**Kick-off: three-litre stovetop pressure cooker**

Small households want a cooker that does beans or rice in a third of the time and fits an ordinary kitchen shelf. Our dealers ask for 200,000 a year. The factory cost should stay near 18 dollars.

**Use**
- At least 3 L enclosed with the lid shut.
- Gas and electric hobs up to 3 kW; induction is not needed.
- Acid and salty food, washing by hand.
- Empty mass under 2 kg. Overall no more than 420 mm long, 240 mm wide and 230 mm high.

**Pressure**
- Cooks at about 1 bar gauge, 120 °C. The regulator must open between 0.85 and 1.15 bar and pass all the steam the hob can raise.
- If the regulator clogs, two independent backups must each open between 1.5 and 3 bar. One must also act if the cooker boils dry.
- The cook must be able to see that there is pressure inside.
- While there is pressure, 100 N at the grip must not open the lid.

**Handling**
- The lid closes in one movement, with a downward push of no more than 50 N. It must stand 100 N at the grip when the cook forces it past shut.
- One hand lifts the full cooker: 50 N at the grip, with a margin of 1.5 in everything that carries it.
- Grips can be held bare-handed during cooking.

**Our shop**
We are a pressed-cookware maker. We have no welding line, and our assemblers are trained in a day, so no cooker may need individual adjustment.

# The design

## What one bar does to a lid

Steam pushes on everything inside the seal. With a seal radius of 92 mm, 0.1 N/mm² × π × 92² = 2.7 kN tries to lift the lid. That force settles the closure. The wall is easy: with a bore radius of 85.7 mm and 3.8 mm of metal, hoop stress is 0.1 × 85.7 / 3.8 = 2.3 MPa.

The other loads come from hands: 50 N lifting at the grip, about 190 mm from the axis, and 100 N turning there.

## Choosing the closure, vessel and regulator

| Choice | Taken | Alternative | Why it loses |
|---|---|---|---|
| Closure | lid over the rim, locked by a twist | yoke and central screw | 2.7 kN over a 206 mm span needs a steel bar about 25 × 15 mm at 150 MPa: 0.6 kg, across the place of the regulator |
| Lugs | six, 30° twist | three | 60° of handle swing, and 890 N on each lug instead of 440 N |
| Lid's locking edge | folded from its own skirt | separate hooks | six more pieces to rivet, against the cost aim |
| Vessel | drawn aluminium | 1 mm stainless | needs a thick bonded base to spread heat, an extra process and cost |
| Regulator | dead weight | spring valve | each spring's preload would need setting |

The pot is 171.4 mm in the bore and 125 mm high. It holds π × 85.7² × 121 = 2.79 L to the brim; the domed lid adds about 0.7 L.

## Six lugs and six shelves

The pot's 4 mm flange is trimmed to six lugs, 33 mm wide, reaching 103 mm radius. The lid's 3 mm skirt is pushed inward into six shelves at 99 mm radius, so they overlap by 4 mm. The lugs pass up between the shelves, and 30° of twist brings the shelves under them.

The shelves pull on the lugs about 13 mm outside the middle of the pot's wall, which bends the rim. With a 3 mm wall I estimate that it would begin to yield at 2.4 to 2.9 bar, just where the plug opens. The wall is therefore 3.8 mm thick. Strength in bending goes with the square of the thickness, (3.8 / 3)² = 1.6, which lifts this to 3.8 to 4.6 bar, well above the backups' upper limit of 3 bar. It costs 0.13 kg.

A tab under the lid handle ends the twist in a notch of the pot handle. With 100 N at 190 mm, the tab at 111 mm takes 100 × 190 / 111 = 171 N. Phenolic is brittle, so the rib behind the tab widens to 10 mm and meets it in a 3 mm cove. I estimate 57 MPa at the worst corner against about 70 MPa for the material; this needs a test.

## The seal and the two backups

The silicone gasket is a Y in section, open to the steam. Two 2.2 mm lips are pressed 0.6 mm for first contact, then pressure tightens them. The skirt backs it all round. With a slot there, the gasket could bulge out past a release hole and serve as a backup itself, but friction would govern when this happens. My estimates run from 1.35 bar very greasy to 3.5 bar bone dry, and a very greasy gasket that is also 5 Shore too soft might let go at 1.05 to 1.2 bar, barely above the weight.

So the first backup is a relief valve with its own hole in the lid, bought ready-set to 2 bar and sized for 1.4 g/s. It has the same M8 stud as the vent tube and takes the same seal and nut, whose inlets keep food out. The second is a safety plug. It holds an alloy that melts at 138 °C, the temperature of steam at 2.4 bar; it also answers boiling dry.

## Setting the pressure by mass

A larger seat passes more steam but needs a heavier weight. A 3 kW hob raises 3 / 2200 = 1.4 g/s. At about 0.2 g/s per mm² after losses, a 3.5 mm seat (9.6 mm², of which the pin's cone leaves about 9 mm² open when fully lifted) passes 1.8 g/s. A 5 mm seat would need 200 g.

The weight is 75 g of steel body, 21 g of cap and 2 g of pin, together about 98 g: 0.098 × 9.81 / 9.6 mm² = 0.1 N/mm², or 1 bar. Steam leaves downward through the weight's open bore, round the tube's 8.5 mm head. A wire ring in the bore meets that head after 2.3 mm of lift, so steam should not throw the weight off but a hand can pull it. Seven 1.5 mm inlets in the vent nut, 12.4 mm² together, keep food out without being narrower than the seat.

The pressure indicator is a light pin in a silicone collar on the lid. It rises 4 mm and seals.

## Two handles, one above the other

The pot handle lifts; the lid handle turns the lid. Both are hollow phenolic. The pot handle sits on a steel bridge whose face stands 10.5 mm off the wall, so the screws need no holes in the pot. With no welding, two rivets hold the bridge and swell to seal their holes. The lid's two rivets lie below the gasket, outside the steam space; their flat inner heads let the lugs pass. A 0.6 mm steel guard keeps flame off the pot handle's root.

Clamped under the pot handle's screws, the guard would yield from about 62 N at the grip, a margin of only 1.24. Two 3 mm rivets hold it to the root beside the screws instead, and flat washers spread the screws' load on the phenolic. They are semi-tubular: only the end in the steel swells, so the phenolic isn't split. With 75 N at the grip, 90 mm from the bridge, the lower screw pulls 75 × 90 × 17.8 / (17.8² + 6.8²) = 331 N. The root is 5.5 mm thick, spans 56 mm between the handle's sides and keeps 18 mm of height beside the screw holes. That gives at most (331 × 56 / 4) / (18 × 5.5² / 6) = 51 MPa, against about 70 MPa for the material.

## Pieces at 200,000 a year

| Pieces | Material | Process, and what it asks |
|---|---|---|
| Pot | aluminium 3003, hard anodised | drawn, wall ironed from 4 to 3.8 mm; 14 mm heel radius; holes pierced afterwards |
| Lid | aluminium 3003, hard anodised | drawn in steps; side cams fold the shelves before anodising |
| Pot bracket, lid bracket, flame guard | stainless 304 strip: 2, 3 and 0.6 mm | stamped; inside bends of at least one thickness |
| Handles, weight cap | phenolic | hot pressed; draft, hollow grips, threads kept in metal |
| Gasket, indicator collar | silicone | hot pressed; must strip off the core |
| Vent tube, weight, indicator pin | stainless 304, stainless 303, aluminium 6061 | turned; the tube's head and seat in one chucking |
| Valve pin | stainless 304 | headed, cone ground |
| Vent nut, plug nut, safety plug | aluminium 5052 | cold formed from wire, then drilled; nuts tapped, plug thread rolled |
| Retaining spring | stainless 301 wire, 0.7 mm | bent |

Bought: M5 × 12 screws, flat and spring washers, 5 mm and 3 mm rivets, brass inserts, flat silicone seals, the relief valve and the fusible alloy.

## Order of assembly

1. Rivet the bridge to the pot, and the guard to the pot handle. Add handle, washers and screws; the driver passes through a notch in the handle's tip.
2. Rivet the lid bracket to the skirt. Fit the vent tube and the relief valve, each with seal and nut, then the filled safety plug with its seal and nut.
3. Push the indicator pin through the free collar and snap the collar into the lid.
4. Screw on the lid handle from below, then tuck in the gasket.
5. Set the lid on and twist it shut.
6. Press the pin into the weight, mould the cap over both, wind in the spring and click the weight on.

## Check against the brief

| Target | Verdict |
|---|---|
| 200,000 a year, 18 dollars | not costed; folded shelves, stamped brackets and bought fasteners serve it, the relief valve adds to it |
| 3 L closed | met, about 3.5 L; the open pot holds only 2.79 L |
| Under 2 kg | to be checked: about 1.92 kg by summed volumes, which leaves 0.08 kg for the lock |
| 420 × 240 × 230 mm | met: 372 × 216 × 204 mm |
| Gas and electric hobs | to be tested; the base is hollow by 0.5 mm so that pressure does not make it rock |
| Opens at 0.85 to 1.15 bar | met, 1.0 bar |
| Passes 3 kW of steam | to be tested; 1.8 against 1.4 g/s |
| Two backups, 1.5 to 3 bar | to be tested; the relief valve is set to 2 bar, and the plug's alloy melts at 2.4 bar |
| Acts when boiled dry | to be tested |
| Pressure visible | to be tested; 4 mm rise |
| 100 N cannot open it under pressure | missed: there is no interlock. At friction 0.1 the lugs hold 100 N only above about 0.7 bar |
| One movement, push under 50 N | a push and a 30° twist in one go; the force is to be tested, estimate 30 N |
| 100 N past shut | to be tested, at the stop tab |
| 50 N lift, margin 1.5 | to be tested; at 75 N the pot handle's root sees at most 51 MPa by estimate, against about 70 MPa |
| Cool grips | to be tested |
| Acid and salty food | to be tested; pot and lid are anodised, but small aluminium fittings are bare |
| No welding, no adjustment | met |

Leaving out the interlock saves cost and pieces, but it leaves the cook relying on the indicator. A catch between the two handles must bar the twist, and a pin raised by steam must hold it shut until the pressure is gone; their place and strength have to be worked out, and they add cost.

The model that follows doesn't have this lock yet, and that holds up its release.

design.py (build123d, millimetres) builds the pieces and their assembly, and ends with product, the parts list, where each made piece names the folder of its shop programs. Its other words: bodies: what moves as one, the first standing still; joins: how the copies of a body hold; joints: a tree, each at 0 in the pose drawn; after: joints that move first; holds_by: the pair that keeps a setting, or hand, or load; flexible: thin and springy; stops: copies that meet at the end of a range; order: each copy with the way it comes from, and how far; show: about six seconds of the product at work; set: formed after fitting; comes_out: pulls right out; bends: pressed aside as the other moves; in_place: wound, tied or threaded where it sits; carries: the load of its use; yearly: how many are made in a year; spec: the ratings, loads, sizes and flows of such a product; turn: leaves its place by turning. Part 1 of 2:

FILE: design.py
"""Outer-lid pressure cooker, 3 litres, with a dead-weight valve."""
from functools import cache
from math import cos, hypot, radians, sin, sqrt, tan

from build123d import *


WORKING_BAR = 1

# Pot; its origin is the middle of its base
POT_R, POT_H, POT_HEEL_R = 89.5, 125, 14
POT_T, POT_WALL = 4, 3.8  # base and flange keep the disc's thickness, the wall is ironed a little thinner
CAMBER, CAMBER_R = 0.5, 70  # the base is hollow, so that it stands firm under pressure
FLANGE_R, FLANGE_BEND_R = 98.3, 5
LUG_R, LUG_W, LUG_CORNER_R = 103, 33, 2
LUGS, LID_ANGLE = 6, -10  # the lid's own x axis lies midway between two lugs
TWIST = 180 / LUGS
LUG_ANGLE = LID_ANGLE + TWIST

# Lid; its origin is on the axis, level with the top of its ledge
LID_R, SKIRT_H, SKIRT_BEND_R = 108, 21, 5
LID_T = 3
DOME_R, DOME_H, CROWN_R, CROWN_FLAT_R, SHOULDER_R, DOME_FOOT_R = 90.5, 28, 290, 9, 10, 4
SHELF_DROP, SHELF_W, SHELF_RAMP, SHELF_BEND_R = 14, 48, 60, 5
SHELF_R = 99
FITTING_X, FITTING_Z, FITTING_FLAT_D, FITTING_SLOPE = 35, 25.5, 17, 20
VENT_HOLE_D, PLUG_HOLE_D, COLLAR_HOLE_D = 8.2, 7.2, 10
ARROW_R, ARROW_DEPTH, LID_ARROW_X, POT_ARROW_X, POT_ARROW_Z = 4, 0.3, 98, -117, -22.7  # the arrows meet where the lid goes on and comes off
LEDGE_Z = POT_H - POT_T + SHELF_DROP

# Gasket, 75 Shore A; its origin is on the pot's rim
GASKET_H = LEDGE_Z - LID_T - POT_H
GASKET_R, GASKET_FORK_R, GASKET_BACK_R, GASKET_BACK_H, GASKET_SPRUNG = 92, 94.5, 95.5, 4.6, 0.3
LIP_T, LIP_SQUEEZE = 2.2, 0.6

# Handles, in the lid's coordinates. A row is x, half width, top of the side, top of the crown
DRAFT, SHUT_OFF, GRIP_FLOOR = 1.5, 3, -66
GRIP_WALL = 4.5
LID_GRIP = [(-86, 31, 0, 22.5), (-111, 33, 0, 23), (-136, 28.5, 0, 22.5), (-161, 21.5, 4, 21.5), (-186, 18.5, 7, 20), (-211, 18.5, 6, 17.5), (-236, 19.5, 3.5, 14), (-261, 20.5, 0, 9.5)]
LID_GRIP_FULL, LID_GRIP_TIP = 0.62, (-252, 24)  # the tip: x at the ledge's level, and its rake
NOSE_HALF, NOSE = 35, [(-93.5, 0.2, 0), (-93.5, 6, 15), (-116.5, 6, 28)]  # x of the corners, hollow between them, z
LID_GRIP_HEEL = [(-80, -20), (-127, -17)]
LID_GRIP_EDGE = [LID_GRIP_HEEL[-1], (-138, -4.5), (-164, 5), (-190, 6.5), (-225, 4), (-290, -5)]
POT_GRIP = [(-78, 32, -28, -21.5), (-104, 32.5, -28, -22), (-130, 31, -26, -20), (-156, 23.5, -14, -8), (-182, 20.5, -9, -2.5), (-208, 20, -8.5, -2), (-234, 20.5, -12, -5.5), (-260, 21, -19, -12.5), (-286, 21.5, -28, -21.5)]
POT_GRIP_FULL, POT_GRIP_TIP = 0.85, (-256, 12)
POT_GRIP_HEEL = [(-70, -55.5), (-107, -55.5), (-116, -42.5)]
POT_GRIP_EDGE = [POT_GRIP_HEEL[-1], (-136, -39.5), (-156, -35), (-175, -29.5), (-200, -26.5), (-240, -31), (-290, -46)]  # the lower edge seen from the side: x, z
RIM_GAP, POT_GAP, TIP_EDGE_R = 0.5, 0.6, 1.5
NOTCH_W, NOTCH_Z = 22, -25  # lets a screwdriver through the pot handle's tip
STOP_X, STOP_Y, STOP_Z, STOP_L = -115, -25, -25.5, 12  # a tab under the lid handle ends the twist in a notch of the pot handle
RIB_X, RIB_ROOT_W, RIB_COVE_R = -118, 10, 3  # the lid handle's cross rib widens to the tab, and meets it in a cove
REST_X, REST_Z, REST_D = -215, -0.9, 9  # a post under the lid handle meets the pot handle when a hand squeezes the two

# Handle fixings
SCREW_D, SCREW_HOLE_D, SCREW_PITCH, SCREW_HEAD_D, SCREW_HEAD_H = 5, 5.5, 0.8, 9.5, 3.7
SCREW_L, TAPPED_COLLAR_H = 12, 1.7
WASHER_D, WASHER_ID, WASHER_T = 9.2, 5.1, 1.2
FLAT_WASHER_D, FLAT_WASHER_ID, FLAT_WASHER_T = 10, 5.3, 1  # spreads the pot handle screws' load on the phenolic
BRACKET_T, BRACKET_BEND_R, BRACKET_CORNER_R = 2, 2, 3
TONGUE_T, TONGUE_X, TONGUE_TIP_W, TONGUE_SCREWS = 3, -143, 22, [(-121, 0), (-135, 0)]
LEG_Y, LEG_Z, TONGUE_FLAT_X = (-20, 26), -20.5, -LID_R - 2 * TONGUE_T  # the tongue's leg, which lies on the skirt
LID_RIVET_ANGLES, LID_RIVET_Z = (0, -9), -13.5  # from the handle's line: both stand between two shelves, under the gasket
LID_RIVET_D, LID_RIVET_HEAD_D, LID_RIVET_HEAD_H, LID_RIVET_FLAT_H = 5, 9, 2.5, 1.2  # the pot's lugs pass the flat head
LID_RIVET_GRIP = LID_T + TONGUE_T + 0.1  # the flat head beds on the skirt's curve
INSERT_AF, INSERT_L, INSERT_THREAD_L, INSERT_NECK_D, BOSS_W = 8, 12, 10.5, 7, 15
BRIDGE_X, BRIDGE_Z, BRIDGE_W, BRIDGE_H, BRIDGE_SPAN = -100, -39.5, 25.5, 24.5, 28.5
BRIDGE_SCREWS, FOOT_ANGLE = (-5.5, 5.5), 13.5
POT_RIVET_D, POT_RIVET_HEAD_D, POT_RIVET_HEAD_H, RIVET_PLAY = 5, 8.75, 3, 0.2
POT_RIVET_GRIP = POT_WALL + BRACKET_T + 0.1  # as set, a rivet swells to seal its hole, and its inner head beds on the wall's curve
ROOT_X, HORN_X, POCKET_DRAFT, POCKET_PLAY = -105.5, -85, 2, 0.4
GUARD_T, GUARD_BEND_R, GUARD_W, GUARD_TAB_W, GUARD_TAB_H, GUARD_SHOULDER = 0.6, 1, 52, 16, 14, 5
GUARD_RIVETS = [(-18, -47.5), (18, -47.5)]  # y, z: beside the screws, with their flat heads in the bridge's pocket
GUARD_RIVET_D, GUARD_RIVET_HEAD_D, GUARD_RIVET_HEAD_H, GUARD_RIVET_FLAT_H = 3, 5.6, 1.5, 0.9
GUARD_RIVET_GRIP = GUARD_T + BRIDGE_X - ROOT_X
GUARD_Z, GUARD_R = POT_GRIP_HEEL[0][1] - GUARD_BEND_R, POT_R + 1

# Vent tube and nut; the tube's origin is on the lid's crown
VENT_D, VENT_PITCH, VENT_STUD_L, VENT_RELIEF = 8, 1, 13, 2
VENT_AF, VENT_FLANGE_Z, VENT_SHOULDER_D, VENT_NECK_D = 13, 3.6, 10, 6.5
VENT_HEAD_D, VENT_HEAD_Z, VENT_NOSE_D, VENT_NOSE_H, VENT_H = 8.5, 10, 7.2, 1, 27.5
RAMP = 15  # of the head's two ends, from the axis: the spring doesn't wedge on them, even when dry
SEAT_D, SEAT_L, SEAT_LEAD, PASSAGE_D = 3.5, 5, 0.5, 4.2
NUT_AF, NUT_H, NUT_THREAD_L, NUT_DEPTH, INLET_D, INLET_Z = 13, 17, 11, 15, 1.5, -13
SEAL_T, SEAL_SQUEEZE = 1.5, 0.3
SHOULDER_H = SEAL_T - SEAL_SQUEEZE  # tube, relief valve and plug are clamped on a shoulder, which sets the squeeze of the seal round it
RELIEF_D, RELIEF_H = 12, 14  # the relief valve's body stays lower than the weight's cap

# Weight; its origin is the middle of its underside. Its 98 g on the 3.5 mm seat lift at 1 bar, and hang plumb under it
WEIGHT_D, WEIGHT_Z = 22.5, 4.5
WEIGHT_H, KEY_D, KEY_Z, KEY_W = 31, 21, 26, 2  # a groove keys the cap
BORE_D, BORE_H, MOUTH_CHAMFER = 11.5, 25.5, 0.5  # the steam leaves downward through the open bore, round the tube's head
GROOVE_D, GROOVE_Z, GROOVE_W = 15.6, 1.5, 1.3  # the spring is wound in over the mouth's lip, and spreads to 15.3
WIRE_D, SPRING_R, SPRING_BEND_R, SPRING_LEG = 0.7, 4.25, 1.5, 10.2
PIN_D, PIN_SHANK_D, PIN_TIGHT, PIN_CONE, PIN_TIP_D, PIN_HEAD_D, PIN_HEAD_H = 4.8, 5, 0.08, 60, 1, 7.5, 1.2  # the shank is knurled
CAP_Z, CAP_H, CAP_D, CAP_FOOT_D, CAP_WAIST_Z, CAP_DISH_D, CAP_DISH, CAP_EDGE_R = 11, 25.5, 37, 32, 15.5, 21, 0.8, 3
SEAT_Z = VENT_H - SEAT_LEAD - WEIGHT_Z
WIRE_Z = GROOVE_Z + WIRE_D / 2
LIFT = round(VENT_HEAD_Z - (VENT_HEAD_D / 2 - SPRING_R + WIRE_D / 2 / cos(radians(RAMP))) / tan(radians(RAMP)) - WEIGHT_Z - WIRE_Z, 2)  # until the spring meets the tube's head

# Safety plug; its origin is under its head
PLUG_AF, PLUG_HEAD_H, PLUG_BOSS_D, PLUG_BOSS_H, PLUG_MOUTH_D = 11, 2.6, 7.5, 0.6, 4
PLUG_D, PLUG_PITCH, PLUG_L, PLUG_BORE_D, PELLET_D, PELLET_STEP_Z, PELLET_LOW_Z = 7, 0.75, 12.5, 3, 4.2, -2, -7.5
PLUG_SHOULDER_D, PLUG_SEAL_D, PLUG_NUT_H = 8.5, 11.5, 7.5
PLUG_THREAD_END = -SHOULDER_H - 1.5 * PLUG_PITCH

# Pressure indicator; the collar's origin is on the lid, the pin's under its head
COLLAR_D, COLLAR_H, COLLAR_BOSS_D, COLLAR_BOSS_H = 15, 2, 10, 0.7
COLLAR_BORE_D, COLLAR_BARB_D, COLLAR_BARB_H, COLLAR_GRIP, PIP_D, PIP_H = 5, 12, 2, 0.3, 1, 0.4
INDICATOR_HEAD_D, INDICATOR_HEAD_H, DIMPLE_D = 7, 2.5, 3
STEM_D, INDICATOR_FOOT_D, INDICATOR_FOOT_H, STROKE = 3.6, 8, 1.5, 4
INDICATOR_Z = COLLAR_H + COLLAR_BOSS_H + PIP_H
STEM_L = INDICATOR_Z + LID_T + COLLAR_BARB_H + STROKE

UP, DOWN = (Align.CENTER, Align.CENTER, Align.MIN), (Align.CENTER, Align.CENTER, Align.MAX)
DRILL_POINT = 0.3  # depth of a 118 degree point for each mm of diameter
FAR = 400


def slope(angle):
    return tan(radians(angle))


def near(face, *spots):
    """The corners of a sketch that lie nearest to these spots."""
    return [face.vertices().sort_by_distance(spot)[0] for spot in spots]


def turned(*profile):
    """A solid of revolution about z, from (radius, z) corners."""
    with BuildPart() as part:
        with BuildSketch(Plane.XZ):
            Polygon(*profile, align=None)
        revolve(axis=Axis.Z)
    return part.part


def hexagon_outline(across_flats, z0, z1):
    """The skin of revolution that takes a hexagon's corners off at 30 degrees."""
    r, corner = across_flats / 2 - 0.2, across_flats * 0.58
    rise = (corner - r) * slope(30)
    return [(r, z0), (corner, z0 + rise), (corner, z1 - rise), (r, z1)]


def hexagon(across_flats, z0, z1):
    with BuildPart() as part:
        with BuildSketch(Plane.XY.offset(z0)):
            RegularPolygon(across_flats / 2, 6, major_radius=False)
        extrude(amount=z1 - z0)
        add(turned((0, z0), *hexagon_outline(across_flats, z0, z1), (0, z1)), mode=Mode.INTERSECT)
    return part.part


def arrow():
    """What cuts an arrow that points along x, from z = 0 up."""
    with BuildPart() as mark:
        with BuildSketch():
            RegularPolygon(ARROW_R, 3)
        extrude(amount=3, taper=-10)
    return mark.part


# ---- Pot

def pot_form(side, base, reach=LUG_R + 5):
    """All that lies within a skin that is set in from the pot's outside by side at the wall, and by base at base and flange."""
    r, flange = POT_R - side, POT_H - POT_T + base
    with BuildPart() as form:
        with BuildSketch(Plane.XZ) as section:
            Polygon((0, base + CAMBER), (CAMBER_R, base), (r, base), (r, flange), (reach, flange), (reach, POT_H + 20), (0, POT_H + 20), align=None)
            fillet(near(section, (r, base)), POT_HEEL_R - side)
            fillet(near(section, (r, flange)), FLANGE_BEND_R + side)
        revolve(axis=Axis.Z)
    return form.part


POT_RIVET_PLACES = [Pos(Z=LEDGE_Z + BRIDGE_Z) * Rot(Z=side * FOOT_ANGLE) * Pos(X=-POT_R - BRACKET_T) * Rot(Y=-90) for side in (-1, 1)]


def make_pot():
    with BuildSketch() as rim:
        with PolarLocations(LUG_R, LUGS, LUG_ANGLE):
            Rectangle(LUG_R / 3, LUG_W)
        Circle(LUG_R, mode=Mode.INTERSECT)
        Circle(FLANGE_R)
        fillet([v for v in rim.vertices() if abs(v.Y) > 0.01], LUG_CORNER_R)
    with BuildPart() as pot:
        add(pot_form(0, 0))
        add(pot_form(POT_WALL, POT_T), mode=Mode.SUBTRACT)
        extrude(rim.sketch, POT_H + 1, mode=Mode.INTERSECT)
        with Locations(*POT_RIVET_PLACES):
            Cylinder((POT_RIVET_D + RIVET_PLAY) / 2, 2 * POT_RIVET_GRIP, align=DOWN, mode=Mode.SUBTRACT)
    return pot.part


def bridge_line():
    """Half of the bridge's middle line: its shoulder, its knee, the rivet and the foot's end."""
    rivet = Vector(-cos(radians(FOOT_ANGLE)), sin(radians(FOOT_ANGLE))) * (POT_R + BRACKET_T / 2) - Vector(BRIDGE_X, 0)
    leg_y = (BRIDGE_W - BRACKET_T) / 2
    knee, toe = [Vector(rivet.X + (y - rivet.Y) * slope(FOOT_ANGLE), y) for y in (leg_y, BRIDGE_SPAN)]
    return Vector(BRACKET_T / 2, leg_y), knee, rivet, toe


def make_pot_bracket():
    """A bridge with two tapped collars drawn behind it; its feet lie on the pot's wall. The origin is the middle of its outer face."""
    shoulder, knee, _, toe = bridge_line()
    with BuildPart() as bridge:
        with BuildSketch():
            with BuildLine():
                FilletPolyline(*[(p.X, -p.Y) for p in (toe, knee, shoulder)], shoulder, knee, toe, radius=BRACKET_BEND_R + BRACKET_T / 2)
            trace(line_width=BRACKET_T)
        extrude(amount=BRIDGE_H / 2, both=True)
        with Locations(*[Pos(Z=z) * Rot(Y=90) for z in BRIDGE_SCREWS]):
            Cylinder((SCREW_D + BRACKET_T) / 2, BRACKET_T + TAPPED_COLLAR_H, align=UP)
            Hole(SCREW_D / 2)
        with Locations(*[Pos(-BRIDGE_X, 0, -LEDGE_Z - BRIDGE_Z) * place for place in POT_RIVET_PLACES]):
            Cylinder((POT_RIVET_D + RIVET_PLAY) / 2, 3 * BRACKET_T, mode=Mode.SUBTRACT)
    return bridge.part


# ---- Lid

HANDLE_LINE = Rot(Z=-LID_ANGLE)  # the handle's x axis, in the lid's own coordinates
LID_HOLES = [(Pos(Z=DOME_H), VENT_HOLE_D), (HANDLE_LINE * Pos(-FITTING_X, 0, FITTING_Z), PLUG_HOLE_D), (HANDLE_LINE * Pos(FITTING_X, 0, FITTING_Z), COLLAR_HOLE_D), (HANDLE_LINE * Pos(0, FITTING_X, FITTING_Z), VENT_HOLE_D)]
LID_RIVET_PLACES = [Rot(Z=angle) * Pos(-LID_R - TONGUE_T, 0, LID_RIVET_Z) * Rot(Y=-90) for angle in LID_RIVET_ANGLES]


@cache
def lid_form(inset, shelves=True):
    """All that lies under the lid's outer (inset 0) or inner (inset LID_T) skin."""
    floor, crown_r, wall, skirt = -SKIRT_H - 15, CROWN_R - inset, DOME_R - inset, LID_R - inset
    apex, shoulder = (CROWN_FLAT_R, DOME_H - inset), (wall, DOME_H - CROWN_R + sqrt(crown_r**2 - (wall - CROWN_FLAT_R) ** 2))
    flat_r, flat_z = FITTING_FLAT_D / 2 + inset * slope(FITTING_SLOPE / 2), FITTING_Z - inset
    with BuildPart() as form:
        with BuildSketch(Plane.XZ) as section:
            with BuildLine():
                Polyline(shoulder, (wall, -inset), (skirt, -inset), (skirt, floor), (0, floor), (0, DOME_H - inset), apex)
                TangentArc(apex, shoulder, tangent=(1, 0))
            make_face()
            fillet(near(section, shoulder), SHOULDER_R - inset)
            fillet(near(section, (wall, -inset)), DOME_FOOT_R + inset)
            fillet(near(section, (skirt, -inset)), SKIRT_BEND_R - inset)
        revolve(axis=Axis.Z)
        with Locations(*[HANDLE_LINE * Pos(x, y, flat_z) for x, y in ((-FITTING_X, 0), (FITTING_X, 0), (0, FITTING_X))]):  # flats for the plug, the indicator and the relief valve
            Cone(flat_r, flat_r + 4 / slope(FITTING_SLOPE), 4, align=UP, mode=Mode.SUBTRACT)
        if not inset:  # coined in the ledge
            add(HANDLE_LINE * Rot(Z=180 - TWIST) * Pos(LID_ARROW_X, 0, -ARROW_DEPTH) * arrow(), mode=Mode.SUBTRACT)
        if shelves:  # dents in the skirt, on which the pot's lugs bear
            top, half = -SHELF_DROP - LID_T + inset, SHELF_W / 2 + inset * slope(SHELF_RAMP / 2)
            toe = half + (top - floor) / slope(SHELF_RAMP)
            with BuildSketch(mode=Mode.PRIVATE) as dent:
                Polygon((-half, top), (-toe, floor), (toe, floor), (half, top), align=None)
                fillet(near(dent, (-half, top), (half, top)), LID_T + inset)
            for k in range(LUGS):
                extrude(Rot(Z=TWIST + 2 * TWIST * k) * Plane.YZ.offset(DOME_R).location * dent.sketch, LID_R, mode=Mode.SUBTRACT)
            on_skirt = form.edges().filter_by(lambda e: hypot(e.center().X, e.center().Y) > skirt - 0.01 and not e.geom_type == GeomType.LINE)
            fillet(on_skirt.filter_by(lambda e: floor + 1 < e.center().Z < top + 0.01), SHELF_BEND_R - inset)
    return form.part


def make_lid(shelves=True):
    with BuildPart() as lid:
        add(lid_form(0, shelves))
        add(lid_form(LID_T, shelves), mode=Mode.SUBTRACT)
        split(bisect_by=Plane.XY.offset(-SKIRT_H))
        with Locations((0, 0, -SHELF_DROP / 2)):
            Cylinder(SHELF_R, SKIRT_H, align=DOWN, mode=Mode.SUBTRACT)
        for place, d in LID_HOLES:
            with Locations(place):
                Hole(d / 2, 2 * LID_T)
        with Locations(*[HANDLE_LINE * place for place in LID_RIVET_PLACES]):
            Hole((LID_RIVET_D + RIVET_PLAY) / 2, 2 * LID_RIVET_GRIP)
    return lid.part


def tongue_form(inset, floor=LEG_Z - 10, reach=30 - TONGUE_X):
    """All that lies under the tongue's outer (inset 0) or inner (inset TONGUE_T) skin."""
    corner = (LID_R + inset, TONGUE_T - inset)
    with BuildPart() as form:
        with BuildSketch(Plane.XZ) as section:
            Polygon(corner, (corner[0], floor), (reach, floor), (reach, corner[1]), align=None)
            fillet(near(section, corner), 2 * TONGUE_T - inset)
        revolve(axis=Axis.Z)
    return form.part


def make_lid_bracket():
    """A tongue with a curved leg that is riveted to the skirt, in the lid's coordinates."""
    (low, high), tip = LEG_Y, TONGUE_TIP_W / 2
    corners = [(TONGUE_FLAT_X, high), (TONGUE_X, tip), (TONGUE_X, -tip), (TONGUE_FLAT_X, low)]
    with BuildPart() as tongue:
        add(tongue_form(0))
        add(tongue_form(TONGUE_T), mode=Mode.SUBTRACT)
        with BuildSketch(Plane.XY.offset(LEG_Z)) as outline:
            Polygon((0, high), *corners, (0, low), align=None)
            fillet(near(outline, *corners), BRACKET_CORNER_R)
            with Locations(*TONGUE_SCREWS):
                Circle(SCREW_HOLE_D / 2, mode=Mode.SUBTRACT)
        extrude(amount=2 * SKIRT_H, mode=Mode.INTERSECT)
        with Locations(*LID_RIVET_PLACES):
            Hole((LID_RIVET_D + RIVET_PLAY) / 2, 2 * TONGUE_T)
    return tongue.part

def make_gasket():
    """A Y open to the steam, drawn pressed into skirt, ledge and flange."""
    fall = lambda wall_r, bend_r: bend_r - sqrt(bend_r**2 - (wall_r + bend_r - GASKET_R) ** 2)  # the lips' tips lie on the bends
    top = GASKET_H + fall(DOME_R - LID_T, DOME_FOOT_R + LID_T) + LIP_SQUEEZE
    low = -fall(POT_R - POT_WALL, FLANGE_BEND_R + POT_WALL) - LIP_SQUEEZE
    middle, half = GASKET_H / 2, GASKET_BACK_H / 2
    knees, heels = [[(r, middle - half), (r, middle + half)] for r in (GASKET_BACK_R, LID_R - LID_T + GASKET_SPRUNG)]
    fork = [(GASKET_FORK_R, middle + 0.6), (GASKET_FORK_R, middle - 0.6)]
    with BuildPart() as gasket:
        with BuildSketch(Plane.XZ) as section:
            Polygon((GASKET_R, low), knees[0], *heels, knees[1], (GASKET_R, top), (GASKET_R, top - LIP_T), *fork, (GASKET_R, low + LIP_T), align=None)
            for corners, radius in ((knees, 2), (heels, 2), (fork, 0.6)):
                fillet(near(section, *corners), radius)
        revolve(axis=Axis.Z)
    return gasket.part


# ---- Handles

def arch(row, full, wall=0):
    """A section across a handle."""
    x, half, side, crown = row
    half, rise = half - wall, crown - side
    side, crown = side - wall, crown - wall
    foot = half + (side - GRIP_FLOOR) * slope(DRAFT)
    with BuildSketch(Plane.YZ.offset(x)) as section:
        with BuildLine():
            Polyline((-half, side), (-foot, GRIP_FLOOR), (foot, GRIP_FLOOR), (half, side))
            for way in (1, -1):
                Bezier((way * half, side), (way * (half - full * rise * slope(DRAFT)), side + full * rise), (way * full * half, crown), (0, crown))
        make_face()
    return section.sketch


def faired(rows):
    """The rows with one more between each two, on a cubic through its neighbours."""
    before, after = [tuple(2 * a - b for a, b in zip(*pair)) for pair in (rows[:2], rows[:-3:-1])]
    run = [before, *rows, after]
    middles = [tuple((9 * (b + c) - a - d) / 16 for a, b, c, d in zip(*run[k:k + 4])) for k in range(len(rows) - 1)]
    return sorted(rows + middles, reverse=True)


def grip(rows, full, tip, wall=0):
    """The lofted skin of a handle, or the room within it, cut off on a rake at the tip."""
    with BuildPart() as body:
        loft([arch(row, full, wall) for row in faired(faired(rows))])
        split(bisect_by=Plane((tip[0] + wall, 0, 0), z_dir=(1, 0, -slope(tip[1]))))
        if not wall:
            fillet(body.faces().sort_by(Axis.X)[0].edges().sort_by(Axis.Z)[1:], TIP_EDGE_R)
    return body.part

def under(heel, edge):
    """All that lies under a handle's lower edge."""
    with BuildPart() as space:
        with BuildSketch(Plane.XZ):
            with BuildLine():
                Spline(*edge)
                Polyline(edge[-1], (-FAR, edge[-1][1]), (-FAR, -FAR), (0, -FAR), (0, heel[0][1]), *heel)
            make_face()
        extrude(amount=FAR / 2, both=True)
    return space.part


def stop_block(play):
    """The stop tab, or with play the notch that takes it; the face toward +y is the stop."""
    with BuildPart() as block:
        with BuildSketch(Plane.XY.offset(STOP_Z - play)):
            with Locations((STOP_X - play, STOP_Y - play * slope(SHUT_OFF))):
                Rectangle(STOP_L + 2 * play, 20, align=(Align.MIN, Align.MAX))
        extrude(amount=50, taper=-SHUT_OFF)
    return block.part


def rest_post():
    with BuildPart() as post:
        with BuildSketch(Plane.XY.offset(REST_Z)):
            with Locations((REST_X, 0)):
                Circle(REST_D / 2)
        extrude(amount=30, taper=-DRAFT)
        fillet(post.edges().sort_by(Axis.Z)[0], REST_D / 4)
    return post.part


def nose():
    """All that lies in front of the lid handle."""
    with BuildPart() as space:
        for x, hollow, z in NOSE:
            with BuildSketch(Plane.XY.offset(z)):
                with BuildLine():
                    arc = ThreePointArc((x, -NOSE_HALF), (x - hollow, 0), (x, NOSE_HALF))
                    Polyline(arc @ 1, (0, NOSE_HALF), (0, -NOSE_HALF), arc @ 0)
                make_face()
        loft(ruled=True)
    return space.part


@cache
def lid_handle_skin():
    with BuildPart() as skin:
        add(grip(LID_GRIP, LID_GRIP_FULL, LID_GRIP_TIP))
        add(nose(), mode=Mode.SUBTRACT)
    return skin.part


@cache
def lid_handle_underside():
    """All that the handle leaves free below it: the lid's rim and the hollow of the grip."""
    rim, root = LID_R + RIM_GAP, RIB_X + RIB_ROOT_W
    with BuildPart() as hollow:
        add(grip(LID_GRIP, LID_GRIP_FULL, LID_GRIP_TIP, GRIP_WALL))
        add(Pos(-GRIP_WALL, 0, -GRIP_WALL / 2) * nose(), mode=Mode.SUBTRACT)
        add(Pos(X=STOP_L / 2) * stop_block(0), mode=Mode.SUBTRACT)  # ties the stop tab to the nose
        with BuildSketch(Plane.XY.offset(TONGUE_T)):  # the boss that holds the inserts and a cross rib lie on the tongue
            with Locations(((TONGUE_X + TONGUE_FLAT_X) / 2, 0)):
                RectangleRounded(TONGUE_FLAT_X - TONGUE_X, BOSS_W, BRACKET_CORNER_R)
            Polygon((RIB_X, NOSE_HALF), (RIB_X, -NOSE_HALF), (root, -NOSE_HALF), (root, STOP_Y), (RIB_X + GRIP_WALL, 0), (RIB_X + GRIP_WALL, NOSE_HALF), align=None)
        extrude(amount=30, taper=-DRAFT, mode=Mode.SUBTRACT)
    with BuildPart() as space:
        add(under(LID_GRIP_HEEL, LID_GRIP_EDGE))
        add(hollow.part)
        add(stop_block(0), mode=Mode.SUBTRACT)
        fillet(space.edges().sort_by_distance(((RIB_X + root) / 2, STOP_Y + RIB_COVE_R, TONGUE_T))[0], RIB_COVE_R)
        add(rest_post(), mode=Mode.SUBTRACT)
        with Locations((0, 0, RIM_GAP * 2)):
            Cone(rim - GRIP_FLOOR * slope(SHUT_OFF), rim, -GRIP_FLOOR, align=DOWN)
    return space.part


def make_lid_handle():
    with BuildPart() as handle:
        add(lid_handle_skin())
        add(lid_handle_underside(), mode=Mode.SUBTRACT)
        with Locations(*[(x, y, TONGUE_T) for x, y in TONGUE_SCREWS]):
            add(make_insert(thread=False), mode=Mode.SUBTRACT)
    return handle.part


@cache
def pot_handle_skin():
    with BuildPart() as skin:
        add(grip(POT_GRIP, POT_GRIP_FULL, POT_GRIP_TIP))
        add(stop_block(1), mode=Mode.SUBTRACT)
        add(Pos(POT_ARROW_X, 0, POT_ARROW_Z) * arrow(), mode=Mode.SUBTRACT)
    return skin.part


@cache
def pot_handle_underside():
    with BuildPart() as space:
        add(grip(POT_GRIP, POT_GRIP_FULL, POT_GRIP_TIP, GRIP_WALL))
        split(bisect_by=Plane.YZ.offset(ROOT_X), keep=Keep.BOTTOM)
        add(Pos(Y=GRIP_WALL) * stop_block(1 + GRIP_WALL), mode=Mode.SUBTRACT)
        with BuildSketch(Plane.YZ.offset(POT_GRIP_TIP[0] + 2 * GRIP_WALL)) as notch:
            with Locations((0, NOTCH_Z)):
                Trapezoid(NOTCH_W + 4, NOTCH_W, 85, align=(Align.CENTER, Align.MAX))
            fillet(notch.vertices().group_by(Axis.Y)[-1], NOTCH_W / 3)
        extrude(amount=-35)
        add(under(POT_GRIP_HEEL, POT_GRIP_EDGE))
    return space.part


@cache
def pot_handle_socket():
    """The pot's wall, the pocket for the bridge, and the screw and rivet holes."""
    with BuildPart() as socket:
        Cylinder(POT_R + POT_GAP, FAR)
        Box(-2 * HORN_X, FAR, FAR)
        with BuildSketch(Plane.YZ.offset(BRIDGE_X)):
            with Locations((0, BRIDGE_Z)):
                RectangleRounded(2 * (BRIDGE_SPAN + POCKET_PLAY), BRIDGE_H + 2 * POCKET_PLAY, 0.8)
        extrude(amount=25, taper=-POCKET_DRAFT)
        with Locations(*[Pos(BRIDGE_X, 0, BRIDGE_Z + z) * Rot(Y=-90) for z in BRIDGE_SCREWS]):
            Cone(SCREW_HOLE_D / 2 + (BRIDGE_X - ROOT_X) * slope(POCKET_DRAFT), SCREW_HOLE_D / 2, BRIDGE_X - ROOT_X, align=UP)
        rivet_hole = (GUARD_RIVET_D + RIVET_PLAY) / 2
        with Locations(*[Pos(BRIDGE_X, y, z) * Rot(Y=-90) for y, z in GUARD_RIVETS]):
            Cone(rivet_hole + (BRIDGE_X - ROOT_X) * slope(POCKET_DRAFT), rivet_hole, BRIDGE_X - ROOT_X, align=UP)
    return socket.part


def make_pot_handle():
    with BuildPart() as handle:
        add(pot_handle_skin())
        add(pot_handle_underside(), mode=Mode.SUBTRACT)
        add(pot_handle_socket(), mode=Mode.SUBTRACT)
    return handle.part


def make_flame_guard():
    """A shield under the pot handle's root, with two tabs that are riveted to it beside the screws. The origin is the inside corner of its bend."""
    reach, half, gap = -ROOT_X, GUARD_W / 2, GUARD_W / 2 - GUARD_TAB_W
    with BuildPart() as guard:
        with BuildSketch(Plane.XZ) as section:
            Polygon((0, GUARD_TAB_H), (-GUARD_T, GUARD_TAB_H), (-GUARD_T, -GUARD_T), (reach, -GUARD_T), (reach, 0), (0, 0), align=None)
            fillet(near(section, (0, 0)), GUARD_BEND_R)
            fillet(near(section, (-GUARD_T, -GUARD_T)), GUARD_BEND_R + GUARD_T)
        extrude(amount=half, both=True)
        with BuildSketch(Plane.YZ):
            Polygon((-half, -1), (half, -1), (half, GUARD_TAB_H), (gap, GUARD_TAB_H), (gap, GUARD_SHOULDER), (-gap, GUARD_SHOULDER), (-gap, GUARD_TAB_H), (-half, GUARD_TAB_H), align=None)
            with Locations(*[(y, z - GUARD_Z) for y, z in GUARD_RIVETS]):
                Circle((GUARD_RIVET_D + RIVET_PLAY) / 2, mode=Mode.SUBTRACT)
        extrude(amount=reach - GUARD_R / 2, both=True, mode=Mode.INTERSECT)
        with Locations((reach, 0)):
            Cylinder(GUARD_R, 4 * GUARD_T, mode=Mode.SUBTRACT)
    return guard.part


# ---- Weight valve

def vent_tube_outline():
    stud, neck, head, shoulder, relief = VENT_D / 2, VENT_NECK_D / 2, VENT_HEAD_D / 2, VENT_SHOULDER_D / 2, VENT_D / 2 - 0.7
    nose_r, nose_z = VENT_NOSE_D / 2, VENT_H - VENT_NOSE_H
    _, (corner, _), *chamfered = hexagon_outline(VENT_AF, SHOULDER_H, VENT_FLANGE_Z)
    return [(stud - 0.8, -VENT_STUD_L), (stud, 0.8 - VENT_STUD_L), (stud, -VENT_RELIEF), (relief, -VENT_RELIEF), (relief, 0), (shoulder, 0), (shoulder, SHOULDER_H), (corner, SHOULDER_H), *chamfered,
            (neck, VENT_FLANGE_Z), (neck, VENT_HEAD_Z - (head - neck) / slope(RAMP)), (head, VENT_HEAD_Z), (head, nose_z - (head - nose_r) / slope(RAMP)), (nose_r, nose_z), (nose_r - VENT_NOSE_H, VENT_H)]


def make_vent_tube():
    seat, passage, step = SEAT_D / 2, PASSAGE_D / 2, VENT_H - SEAT_L
    with BuildPart() as tube:
        add(turned(*vent_tube_outline(), (seat + SEAT_LEAD, VENT_H), (seat, VENT_H - SEAT_LEAD), (seat, step + DRILL_POINT * (PASSAGE_D - SEAT_D)), (passage, step), (passage, -VENT_STUD_L)))
        with BuildSketch():
            RegularPolygon(VENT_AF / 2, 6, major_radius=False)
        extrude(amount=VENT_H, both=True, mode=Mode.INTERSECT)
    return tube.part


def make_vent_nut():
    """A cap nut that strains the steam; the origin is the middle of its mouth."""
    with BuildPart() as nut:
        add(hexagon(NUT_AF, -NUT_H, 0))
        Cylinder(VENT_D / 2, NUT_THREAD_L, align=DOWN, mode=Mode.SUBTRACT)
        Cylinder((VENT_D - VENT_PITCH) / 2, NUT_DEPTH, align=DOWN, mode=Mode.SUBTRACT)
        Cylinder(INLET_D / 2, NUT_H, align=DOWN, mode=Mode.SUBTRACT)
        with Locations(*[Rot(Z=30 + 60 * k) * Pos(Z=INLET_Z) * Rot(Y=90) for k in range(3)]):
            Cylinder(INLET_D / 2, 2 * NUT_AF, mode=Mode.SUBTRACT)
    return nut.part


def weight_outline():
    r, key = WEIGHT_D / 2, KEY_D / 2
    return [(r - 0.5, 0), (r, 0.5), (r, KEY_Z), (key, KEY_Z), (key, KEY_Z + KEY_W), (r, KEY_Z + KEY_W), (r, WEIGHT_H - 0.5), (r - 0.5, WEIGHT_H)]


def make_weight():
    shank, bore, groove = PIN_SHANK_D / 2, BORE_D / 2, GROOVE_D / 2
    return turned(*weight_outline(), (shank, WEIGHT_H), (shank, BORE_H), (bore, BORE_H), (bore, GROOVE_Z + GROOVE_W), (groove, GROOVE_Z + GROOVE_W), (groove, GROOVE_Z), (bore, GROOVE_Z), (bore, MOUTH_CHAMFER), (bore + MOUTH_CHAMFER, 0))


def valve_pin_outline():
    """It is pressed in by its head, from above; the cone rests on the edge of the seat. z is the weight's."""
    shank, r, tip, head = (PIN_SHANK_D + PIN_TIGHT) / 2, PIN_D / 2, PIN_TIP_D / 2, PIN_HEAD_D / 2
    cone = [(x, SEAT_Z + (x - SEAT_D / 2) / slope(PIN_CONE / 2)) for x in (tip, r)]
    return [*cone, (r, BORE_H), (shank, BORE_H + 0.5), (shank, WEIGHT_H), (head, WEIGHT_H), (head, WEIGHT_H + PIN_HEAD_H)]


def make_valve_pin():
    outline = valve_pin_outline()
    return turned((0, outline[0][1]), *outline, (0, outline[-1][1]))


SPRING_SIDE = 2 * (SPRING_R - SPRING_BEND_R) * slope(60)
SPRING_HEADING = Vector(0, 1).rotate(Axis.Z, 60)
SPRING_START = Vector(SPRING_R, 0).rotate(Axis.Z, 60) + SPRING_HEADING * (SPRING_SIDE / 2 - SPRING_LEG)


def make_retaining_spring():
    """An open three-cornered ring: it is wound end first into the weight's groove and lies loose there; its sides spread over the tube's head and close again round the neck."""
    with BuildPart() as spring:
        with BuildLine() as path:
            run = Line(SPRING_START, SPRING_START + SPRING_HEADING * SPRING_LEG)
            for length in (SPRING_SIDE, SPRING_LEG):
                run = JernArc(run @ 1, run % 1, SPRING_BEND_R, 120)
                run = Line(run @ 1, run @ 1 + (run % 1) * length)
        with BuildSketch(Plane(SPRING_START, z_dir=SPRING_HEADING)):
            Circle(WIRE_D / 2)
        sweep(path=path.wire())
    return spring.part


def weight_cap_skin():
    waist, dish, top = (CAP_D / 2, CAP_Z + CAP_WAIST_Z), CAP_DISH_D / 2, CAP_Z + CAP_H
    foot = (CAP_FOOT_D / 2, CAP_Z)
    with BuildPart() as skin:
        with BuildSketch(Plane.XZ) as section:
            with BuildLine():
                Polyline((0, top - CAP_DISH), (0, CAP_Z), foot)
                TangentArc(waist, foot, tangent=(-slope(DRAFT), -1))
                Bezier(waist, (waist[0] - 0.15, waist[1] + 5), (dish + 4.5, top - 0.5), (dish, top))
                TangentArc((0, top - CAP_DISH), (dish, top), tangent=(1, 0))
            make_face()
            fillet(near(section, foot), CAP_EDGE_R)
        revolve(axis=Axis.Z)
    return skin.part


def make_weight_cap():
    with BuildPart() as cap:
        add(weight_cap_skin())
        add(turned((0, 0), *weight_outline(), (0, WEIGHT_H)), mode=Mode.SUBTRACT)
        add(make_valve_pin(), mode=Mode.SUBTRACT)
    return cap.part


# ---- Safety plug and indicator

def make_fusible_pellet(low=PELLET_LOW_Z):
    """Tin-bismuth, poured into the plug: the step holds it against the pressure, the countersunk mouth against falling in."""
    top, bore, mouth = PLUG_HEAD_H + PLUG_BOSS_H, PLUG_BORE_D / 2, PLUG_MOUTH_D / 2
    return turned((0, low), (PELLET_D / 2, low), (PELLET_D / 2, PELLET_STEP_Z), (bore, PELLET_STEP_Z + DRILL_POINT * (PELLET_D - PLUG_BORE_D)), (bore, top - mouth + bore), (mouth, top), (0, top))


def make_safety_plug():
    r = PLUG_D / 2
    with BuildPart() as plug:
        add(hexagon(PLUG_AF, 0, PLUG_HEAD_H))
        add(turned((0, -PLUG_L), (r - 0.5, -PLUG_L), (r, 0.5 - PLUG_L), (r, 0), (0, 0)))
        Cylinder(PLUG_SHOULDER_D / 2, SHOULDER_H, align=DOWN)
        with Locations((0, 0, PLUG_HEAD_H)):
            Cone(PLUG_BOSS_D / 2 + 0.4, PLUG_BOSS_D / 2, PLUG_BOSS_H, align=UP)
        add(make_fusible_pellet(-PLUG_L), mode=Mode.SUBTRACT)
    return plug.part


def make_plug_nut():
    with BuildPart() as nut:
        add(hexagon(PLUG_AF, 0, PLUG_NUT_H))
        Hole(PLUG_D / 2)
    return nut.part


def make_indicator_collar():
    """A grommet, drawn with its waist pressed into the lid's hole, which closes its bore by 0.6. Three pips let air in under the pin's head as the cooker cools."""
    bore, waist, barb, boss, r = COLLAR_BORE_D / 2, COLLAR_HOLE_D / 2 + COLLAR_GRIP, COLLAR_BARB_D / 2, COLLAR_BOSS_D / 2, COLLAR_D / 2
    top, low = COLLAR_H + COLLAR_BOSS_H, -LID_T - COLLAR_BARB_H
    with BuildPart() as collar:
        with BuildSketch(Plane.XZ) as section:
            Polygon((bore, low), (waist - 0.7, low), (barb, -LID_T - 0.5), (barb, -LID_T), (waist, -LID_T), (waist, 0), (r, 0), (r, COLLAR_H), (boss + 0.3, COLLAR_H), (boss, top), (bore, top), align=None)
            fillet(near(section, (r, COLLAR_H)), 1)
        revolve(axis=Axis.Z)
        with Locations((0, 0, top)), PolarLocations(bore + 0.6 * PIP_D, 3):
            Cylinder(PIP_D / 2, PIP_H, align=UP)
    return collar.part


def indicator_pin_outline():
    head, stem, foot = INDICATOR_HEAD_D / 2, STEM_D / 2, INDICATOR_FOOT_D / 2
    return [(foot, -STEM_L - INDICATOR_FOOT_H), (foot, -STEM_L), (stem, -STEM_L), (stem, 0), (head, 0), (head, INDICATOR_HEAD_H - 1), (head - 1, INDICATOR_HEAD_H)]


def make_indicator_pin():
    return turned((0, -STEM_L - INDICATOR_FOOT_H), *indicator_pin_outline(), (DIMPLE_D / 2, INDICATOR_HEAD_H), (0, INDICATOR_HEAD_H - DRILL_POINT * DIMPLE_D))


# ---- Standard parts

def make_screw(length):
    """ISO 7045 pan head, with a cross recess."""
    with BuildPart() as screw:
        Cylinder(SCREW_HEAD_D / 2, SCREW_HEAD_H, align=UP)
        fillet(screw.edges().sort_by(Axis.Z)[-1], 2)
        Cylinder(SCREW_D / 2, length, align=DOWN)
        chamfer(screw.edges().sort_by(Axis.Z)[0], 0.6)
        with BuildSketch(Plane.XY.offset(SCREW_HEAD_H)):
            Rectangle(4.8, 1)
            Rectangle(1, 4.8)
        extrude(amount=-2, mode=Mode.SUBTRACT)
    return screw.part


def make_spring_washer():
    with BuildPart() as washer:
        add(make_ring(WASHER_ID, WASHER_D, WASHER_T))
        with Locations(Location((WASHER_D / 2, 0, WASHER_T / 2), (30, 0, 0))):
            Box(WASHER_D / 2, 0.3, 4 * WASHER_T, mode=Mode.SUBTRACT)
    return washer.part


def make_ring(bore, outside, thickness):
    return turned((bore / 2, 0), (outside / 2, 0), (outside / 2, thickness), (bore / 2, thickness))

def make_relief_valve():
    """Drawn shut. It stands on the lid as the vent tube does, on the same stud and shoulder."""
    bore, body = PASSAGE_D / 2, RELIEF_D / 2
    with BuildPart() as valve:
        add(turned((bore, -VENT_STUD_L), *vent_tube_outline()[:7], (body, SHOULDER_H), (body, RELIEF_H), (0, RELIEF_H), (0, 0), (bore, 0)))
        with BuildSketch(Plane.XY.offset(SHOULDER_H)):
            RegularPolygon(VENT_AF / 2, 6, major_radius=False)
        extrude(amount=VENT_FLANGE_Z - SHOULDER_H)
    return valve.part


def make_insert(thread=True):
    """A closed hexagon insert with a neck; the origin is the middle of its mouth."""
    with BuildPart() as insert:
        with BuildSketch(Plane.XY, Plane.XY.offset(INSERT_L * 2 / 3)):
            RegularPolygon(INSERT_AF / 2, 6, major_radius=False)
        extrude(amount=INSERT_L / 3)
        Cylinder(INSERT_NECK_D / 2, INSERT_L, align=UP)
        if thread:
            Cylinder(SCREW_D / 2, INSERT_THREAD_L, align=UP, mode=Mode.SUBTRACT)
    return insert.part


def make_rivet(d, head_d, head_h, grip_length, flat_h=0):
    """A solid rivet as set, from z = 0 down; with flat_h, the lower head is flat and bevelled."""
    r, head, low = d / 2, head_d / 2, -grip_length
    with BuildPart() as rivet:
        with BuildSketch(Plane.XZ):
            with BuildLine():
                TangentArc((0, head_h), (head, 0), tangent=(1, 0))
                Polyline((head, 0), (r, 0), (r, low), (head, low))
                if flat_h:
                    Polyline((head, low), (head, low - flat_h / 3), (head - flat_h, low - flat_h), (0, low - flat_h), (0, head_h))
                else:
                    TangentArc((0, low - head_h), (head, low), tangent=(1, 0))
                    Line((0, low - head_h), (0, head_h))
            make_face()
        revolve(axis=Axis.Z)
    return rivet.part


LID_AT = Pos(Z=LEDGE_Z)
VENT_AT = LID_AT * Pos(Z=DOME_H)
WEIGHT_AT = VENT_AT * Pos(Z=WEIGHT_Z)
RELIEF_AT = LID_AT * Pos(0, FITTING_X, FITTING_Z)
PLUG_SEAT = LID_AT * Pos(-FITTING_X, 0, FITTING_Z)
PLUG_AT = PLUG_SEAT * Pos(Z=SHOULDER_H)
COLLAR_AT = LID_AT * Pos(FITTING_X, 0, FITTING_Z)
POT_SCREW_PLACES = [LID_AT * Pos(ROOT_X - FLAT_WASHER_T, 0, BRIDGE_Z + z) * Rot(Y=-90) for z in BRIDGE_SCREWS]
GUARD_RIVET_PLACES = [LID_AT * Pos(ROOT_X - GUARD_T, y, z) * Rot(Y=-90) for y, z in GUARD_RIVETS]
LID_SCREW_PLACES = [LID_AT * Pos(x, y) * Rot(X=180) for x, y in TONGUE_SCREWS]

if __name__ == "__main__":
    screw, washer, insert = make_screw(SCREW_L), make_spring_washer(), make_insert()
    flat_washer = make_ring(FLAT_WASHER_ID, FLAT_WASHER_D, FLAT_WASHER_T)
    vent_seal, vent_nut = make_ring(VENT_SHOULDER_D, VENT_AF, SEAL_T), make_vent_nut()
    guard_rivet = make_rivet(GUARD_RIVET_D, GUARD_RIVET_HEAD_D, GUARD_RIVET_HEAD_H, GUARD_RIVET_GRIP, GUARD_RIVET_FLAT_H)
    pot_rivet = make_rivet(POT_RIVET_D, POT_RIVET_HEAD_D, POT_RIVET_HEAD_H, POT_RIVET_GRIP)
    lid_rivet = make_rivet(LID_RIVET_D, LID_RIVET_HEAD_D, LID_RIVET_HEAD_H, LID_RIVET_GRIP, LID_RIVET_FLAT_H)
    assembly = Compound(children=[
        Pos() * make_pot(),  # Pot-1
        LID_AT * Pos(BRIDGE_X, 0, BRIDGE_Z) * make_pot_bracket(),  # Pot bracket-1
        *[place * pot_rivet for place in POT_RIVET_PLACES],  # Pot rivet
        LID_AT * make_pot_handle(),  # Pot handle-1
        LID_AT * Pos(ROOT_X, 0, GUARD_Z) * make_flame_guard(),  # Flame guard-1
        *[place * guard_rivet for place in GUARD_RIVET_PLACES],  # Guard rivet
        LID_AT * Rot(Z=LID_ANGLE) * make_lid(),  # Lid-1
        LID_AT * make_lid_bracket(),  # Lid bracket-1
        *[LID_AT * place * lid_rivet for place in LID_RIVET_PLACES],  # Lid rivet
        LID_AT * make_lid_handle(),  # Lid handle-1
        *[LID_AT * Pos(x, y, TONGUE_T) * insert for x, y in TONGUE_SCREWS],  # Insert
        *[place * Pos(Z=-FLAT_WASHER_T) * flat_washer for place in POT_SCREW_PLACES],  # Flat washer
        *[place * washer for place in POT_SCREW_PLACES + LID_SCREW_PLACES],  # Spring washer
        *[place * Pos(Z=WASHER_T) * screw for place in POT_SCREW_PLACES],  # Pot handle screw
        *[place * Pos(Z=WASHER_T) * screw for place in LID_SCREW_PLACES],  # Lid handle screw
        Pos(Z=POT_H) * make_gasket(),  # Gasket-1
        VENT_AT * make_vent_tube(),  # Vent tube-1
        RELIEF_AT * make_relief_valve(),  # Relief valve-1
        *[place * Pos(Z=-SEAL_SQUEEZE / 2) * vent_seal for place in (VENT_AT, RELIEF_AT)],  # Vent seal
        *[place * Pos(Z=-LID_T) * vent_nut for place in (VENT_AT, RELIEF_AT)],  # Vent nut
        WEIGHT_AT * make_weight(),  # Weight-1
        WEIGHT_AT * make_valve_pin(),  # Valve pin-1
        WEIGHT_AT * Pos(Z=WIRE_Z) * make_retaining_spring(),  # Retaining spring-1
        WEIGHT_AT * make_weight_cap(),  # Weight cap-1
        PLUG_AT * make_safety_plug(),  # Safety plug-1
        PLUG_AT * make_fusible_pellet(),  # Fusible pellet-1
        PLUG_SEAT * Pos(Z=-SEAL_SQUEEZE / 2) * make_ring(PLUG_SHOULDER_D, PLUG_SEAL_D, SEAL_T),  # Plug seal-1
        PLUG_SEAT * Pos(Z=-LID_T - PLUG_NUT_H) * make_plug_nut(),  # Plug nut-1
        COLLAR_AT * make_indicator_collar(),  # Indicator collar-1
        COLLAR_AT * Pos(Z=INDICATOR_Z) * make_indicator_pin(),  # Indicator pin-1
    ])


def thread(male, d, pitch, start, end):
    return {"male": male, "d": d, "pitch": pitch, "from": start, "to": end}


def copies(name, *numbers):
    return [f"{name}-{n}" for n in numbers or (1,)]


ABOVE, BELOW, ASIDE = [0, 0, 1], [0, 0, -1], [-1, 0, 0]
LID_OFF, WEIGHT_OFF = 60, 30
ANODISED, PHENOLIC, STEEL = "#423d41 hard anodised aluminium", "#2e292c plastic", "stainless steel"
WEIGHT_PARTS = ["Weight-1", "Valve pin-1", "Retaining spring-1", "Weight cap-1"]
LID_PARTS = ["Lid-1", "Lid bracket-1", "Lid handle-1", "Gasket-1", "Vent tube-1", "Relief valve-1", *copies("Vent seal", 1, 2), *copies("Vent nut", 1, 2), "Safety plug-1", "Fusible pellet-1", "Plug seal-1", "Plug nut-1", "Indicator collar-1",
             *copies("Lid rivet", 1, 2), *copies("Insert", 1, 2), *copies("Spring washer", 3, 4), *copies("Lid handle screw", 1, 2)]

product = {
    "name": "Pressure cooker, 3 litres",
    "yearly": 200000,
    "pieces": {
        # Pot and lid are drawn from annealed discs, 3003-O, and the forming hardens them
        "Pot": {"folder": "pot", "material": "aluminium 3003-H14", "finish": ANODISED},
        "Pot bracket": {"folder": "pot_bracket", "material": "stainless steel 304", "finish": STEEL, "threads": [thread(False, SCREW_D, SCREW_PITCH, [0, 0, z], [BRACKET_T + TAPPED_COLLAR_H, 0, z]) for z in BRIDGE_SCREWS]},
        "Pot handle": {"folder": "pot_handle", "material": "bakelite", "finish": PHENOLIC},
        "Flame guard": {"folder": "flame_guard", "material": "stainless steel 304", "finish": STEEL},
        "Lid": {"folder": "lid", "material": "aluminium 3003-H14", "finish": ANODISED},
        "Lid bracket": {"folder": "lid_bracket", "material": "stainless steel 304", "finish": STEEL},
        "Lid handle": {"folder": "lid_handle", "material": "bakelite", "finish": PHENOLIC},
        "Gasket": {"folder": "gasket", "material": "silicone", "finish": "black rubber"},
        "Vent tube": {"folder": "vent_tube", "material": "stainless steel 304", "finish": STEEL, "threads": [thread(True, VENT_D, VENT_PITCH, [0, 0, -VENT_STUD_L], [0, 0, -VENT_RELIEF])]},
        "Vent nut": {"folder": "vent_nut", "material": "aluminium 5052-H32", "finish": "aluminium", "threads": [thread(False, VENT_D, VENT_PITCH, [0, 0, 0], [0, 0, -NUT_THREAD_L])]},
        "Weight": {"folder": "weight", "material": "stainless steel 303", "finish": "polished stainless steel"},
        "Valve pin": {"folder": "valve_pin", "material": "stainless steel 304", "finish": STEEL},
        "Retaining spring": {"folder": "retaining_spring", "material": "stainless spring steel 301", "finish": STEEL, "flexible": True},
        "Weight cap": {"folder": "weight_cap", "material": "bakelite", "finish": PHENOLIC},
        "Safety plug": {"folder": "safety_plug", "material": "aluminium 5052-H32", "finish": "aluminium", "threads": [thread(True, PLUG_D, PLUG_PITCH, [0, 0, -PLUG_L], [0, 0, PLUG_THREAD_END])]},
        "Plug nut": {"folder": "plug_nut", "material": "aluminium 5052-H32", "finish": "aluminium", "threads": [thread(False, PLUG_D, PLUG_PITCH, [0, 0, 0], [0, 0, PLUG_NUT_H])]},
        "Indicator collar": {"folder": "indicator_collar", "material": "silicone", "finish": "#1e9bd7 rubber"},
        "Indicator pin": {"folder": "indicator_pin", "material": "aluminium 6061-T6", "finish": "aluminium"},
        "Pot rivet": {"bought": f"RIVET {POT_RIVET_D}x{POT_RIVET_GRIP:g}", "material": "aluminium", "finish": "aluminium"},
        "Lid rivet": {"bought": "flat head solid rivet 5 x 12, head 9 x 1.2, aluminium AlMg3, as set", "material": "aluminium", "finish": "aluminium", "set": True},
        "Guard rivet": {"bought": "flat head semi-tubular rivet 3 x 8, head 5.6 x 0.9, aluminium, as set", "material": "aluminium", "finish": "aluminium", "set": True},
        "Pot handle screw": {"bought": f"ISO7045 M{SCREW_D}x{SCREW_L}", "material": "stainless steel 304", "finish": STEEL},
        "Flat washer": {"bought": "flat washer M5, ISO 7089, 5.3 x 10 x 1", "material": "stainless steel 304", "finish": STEEL},
        "Relief valve": {"bought": "steam relief valve, set to 2 bar, for 1.4 g/s, stud M8 x 1, 13 long", "material": "stainless steel 304", "finish": STEEL, "threads": [thread(True, VENT_D, VENT_PITCH, [0, 0, -VENT_STUD_L], [0, 0, -VENT_RELIEF])]},
        "Lid handle screw": {"bought": f"ISO7045 M{SCREW_D}x{SCREW_L}", "material": "stainless steel 304", "finish": STEEL},
        "Spring washer": {"bought": "spring lock washer M5, DIN 127 B, 5.1 x 9.2 x 1.2", "material": "stainless spring steel 301", "finish": STEEL, "grams": 0.4},
        "Insert": {"bought": "closed moulding insert M5, hexagon 8, 12 long", "material": "brass", "finish": "brass", "threads": [thread(False, SCREW_D, SCREW_PITCH, [0, 0, 0], [0, 0, INSERT_THREAD_L])]},
        "Vent seal": {"bought": "flat seal 10 x 13 x 1.5, food-grade silicone", "material": "silicone", "finish": "dark grey rubber"},
        "Plug seal": {"bought": "flat seal 8.5 x 11.5 x 1.5, food-grade silicone", "material": "silicone", "finish": "dark grey rubber"},
        "Fusible pellet": {"bought": "fusible alloy Bi58Sn42, melts at 138 C, as poured", "material": "tin", "finish": "tin", "grams": 1},  # 58% of it is bismuth
    },
    "bodies": {"pot": ["Pot-1"], "lid": LID_PARTS, "weight": WEIGHT_PARTS, "indicator": ["Indicator pin-1"]},
    "joins": [["Gasket-1", "Lid-1", "snap"],  # sprung into the skirt, above the shelves
              ["Indicator collar-1", "Lid-1", "snap"], ["Valve pin-1", "Weight-1", "press"], *[["Weight cap-1", name, "overmould"] for name in ("Weight-1", "Valve pin-1")],
              *[["Lid handle-1", name, "overmould"] for name in copies("Insert", 1, 2)]],
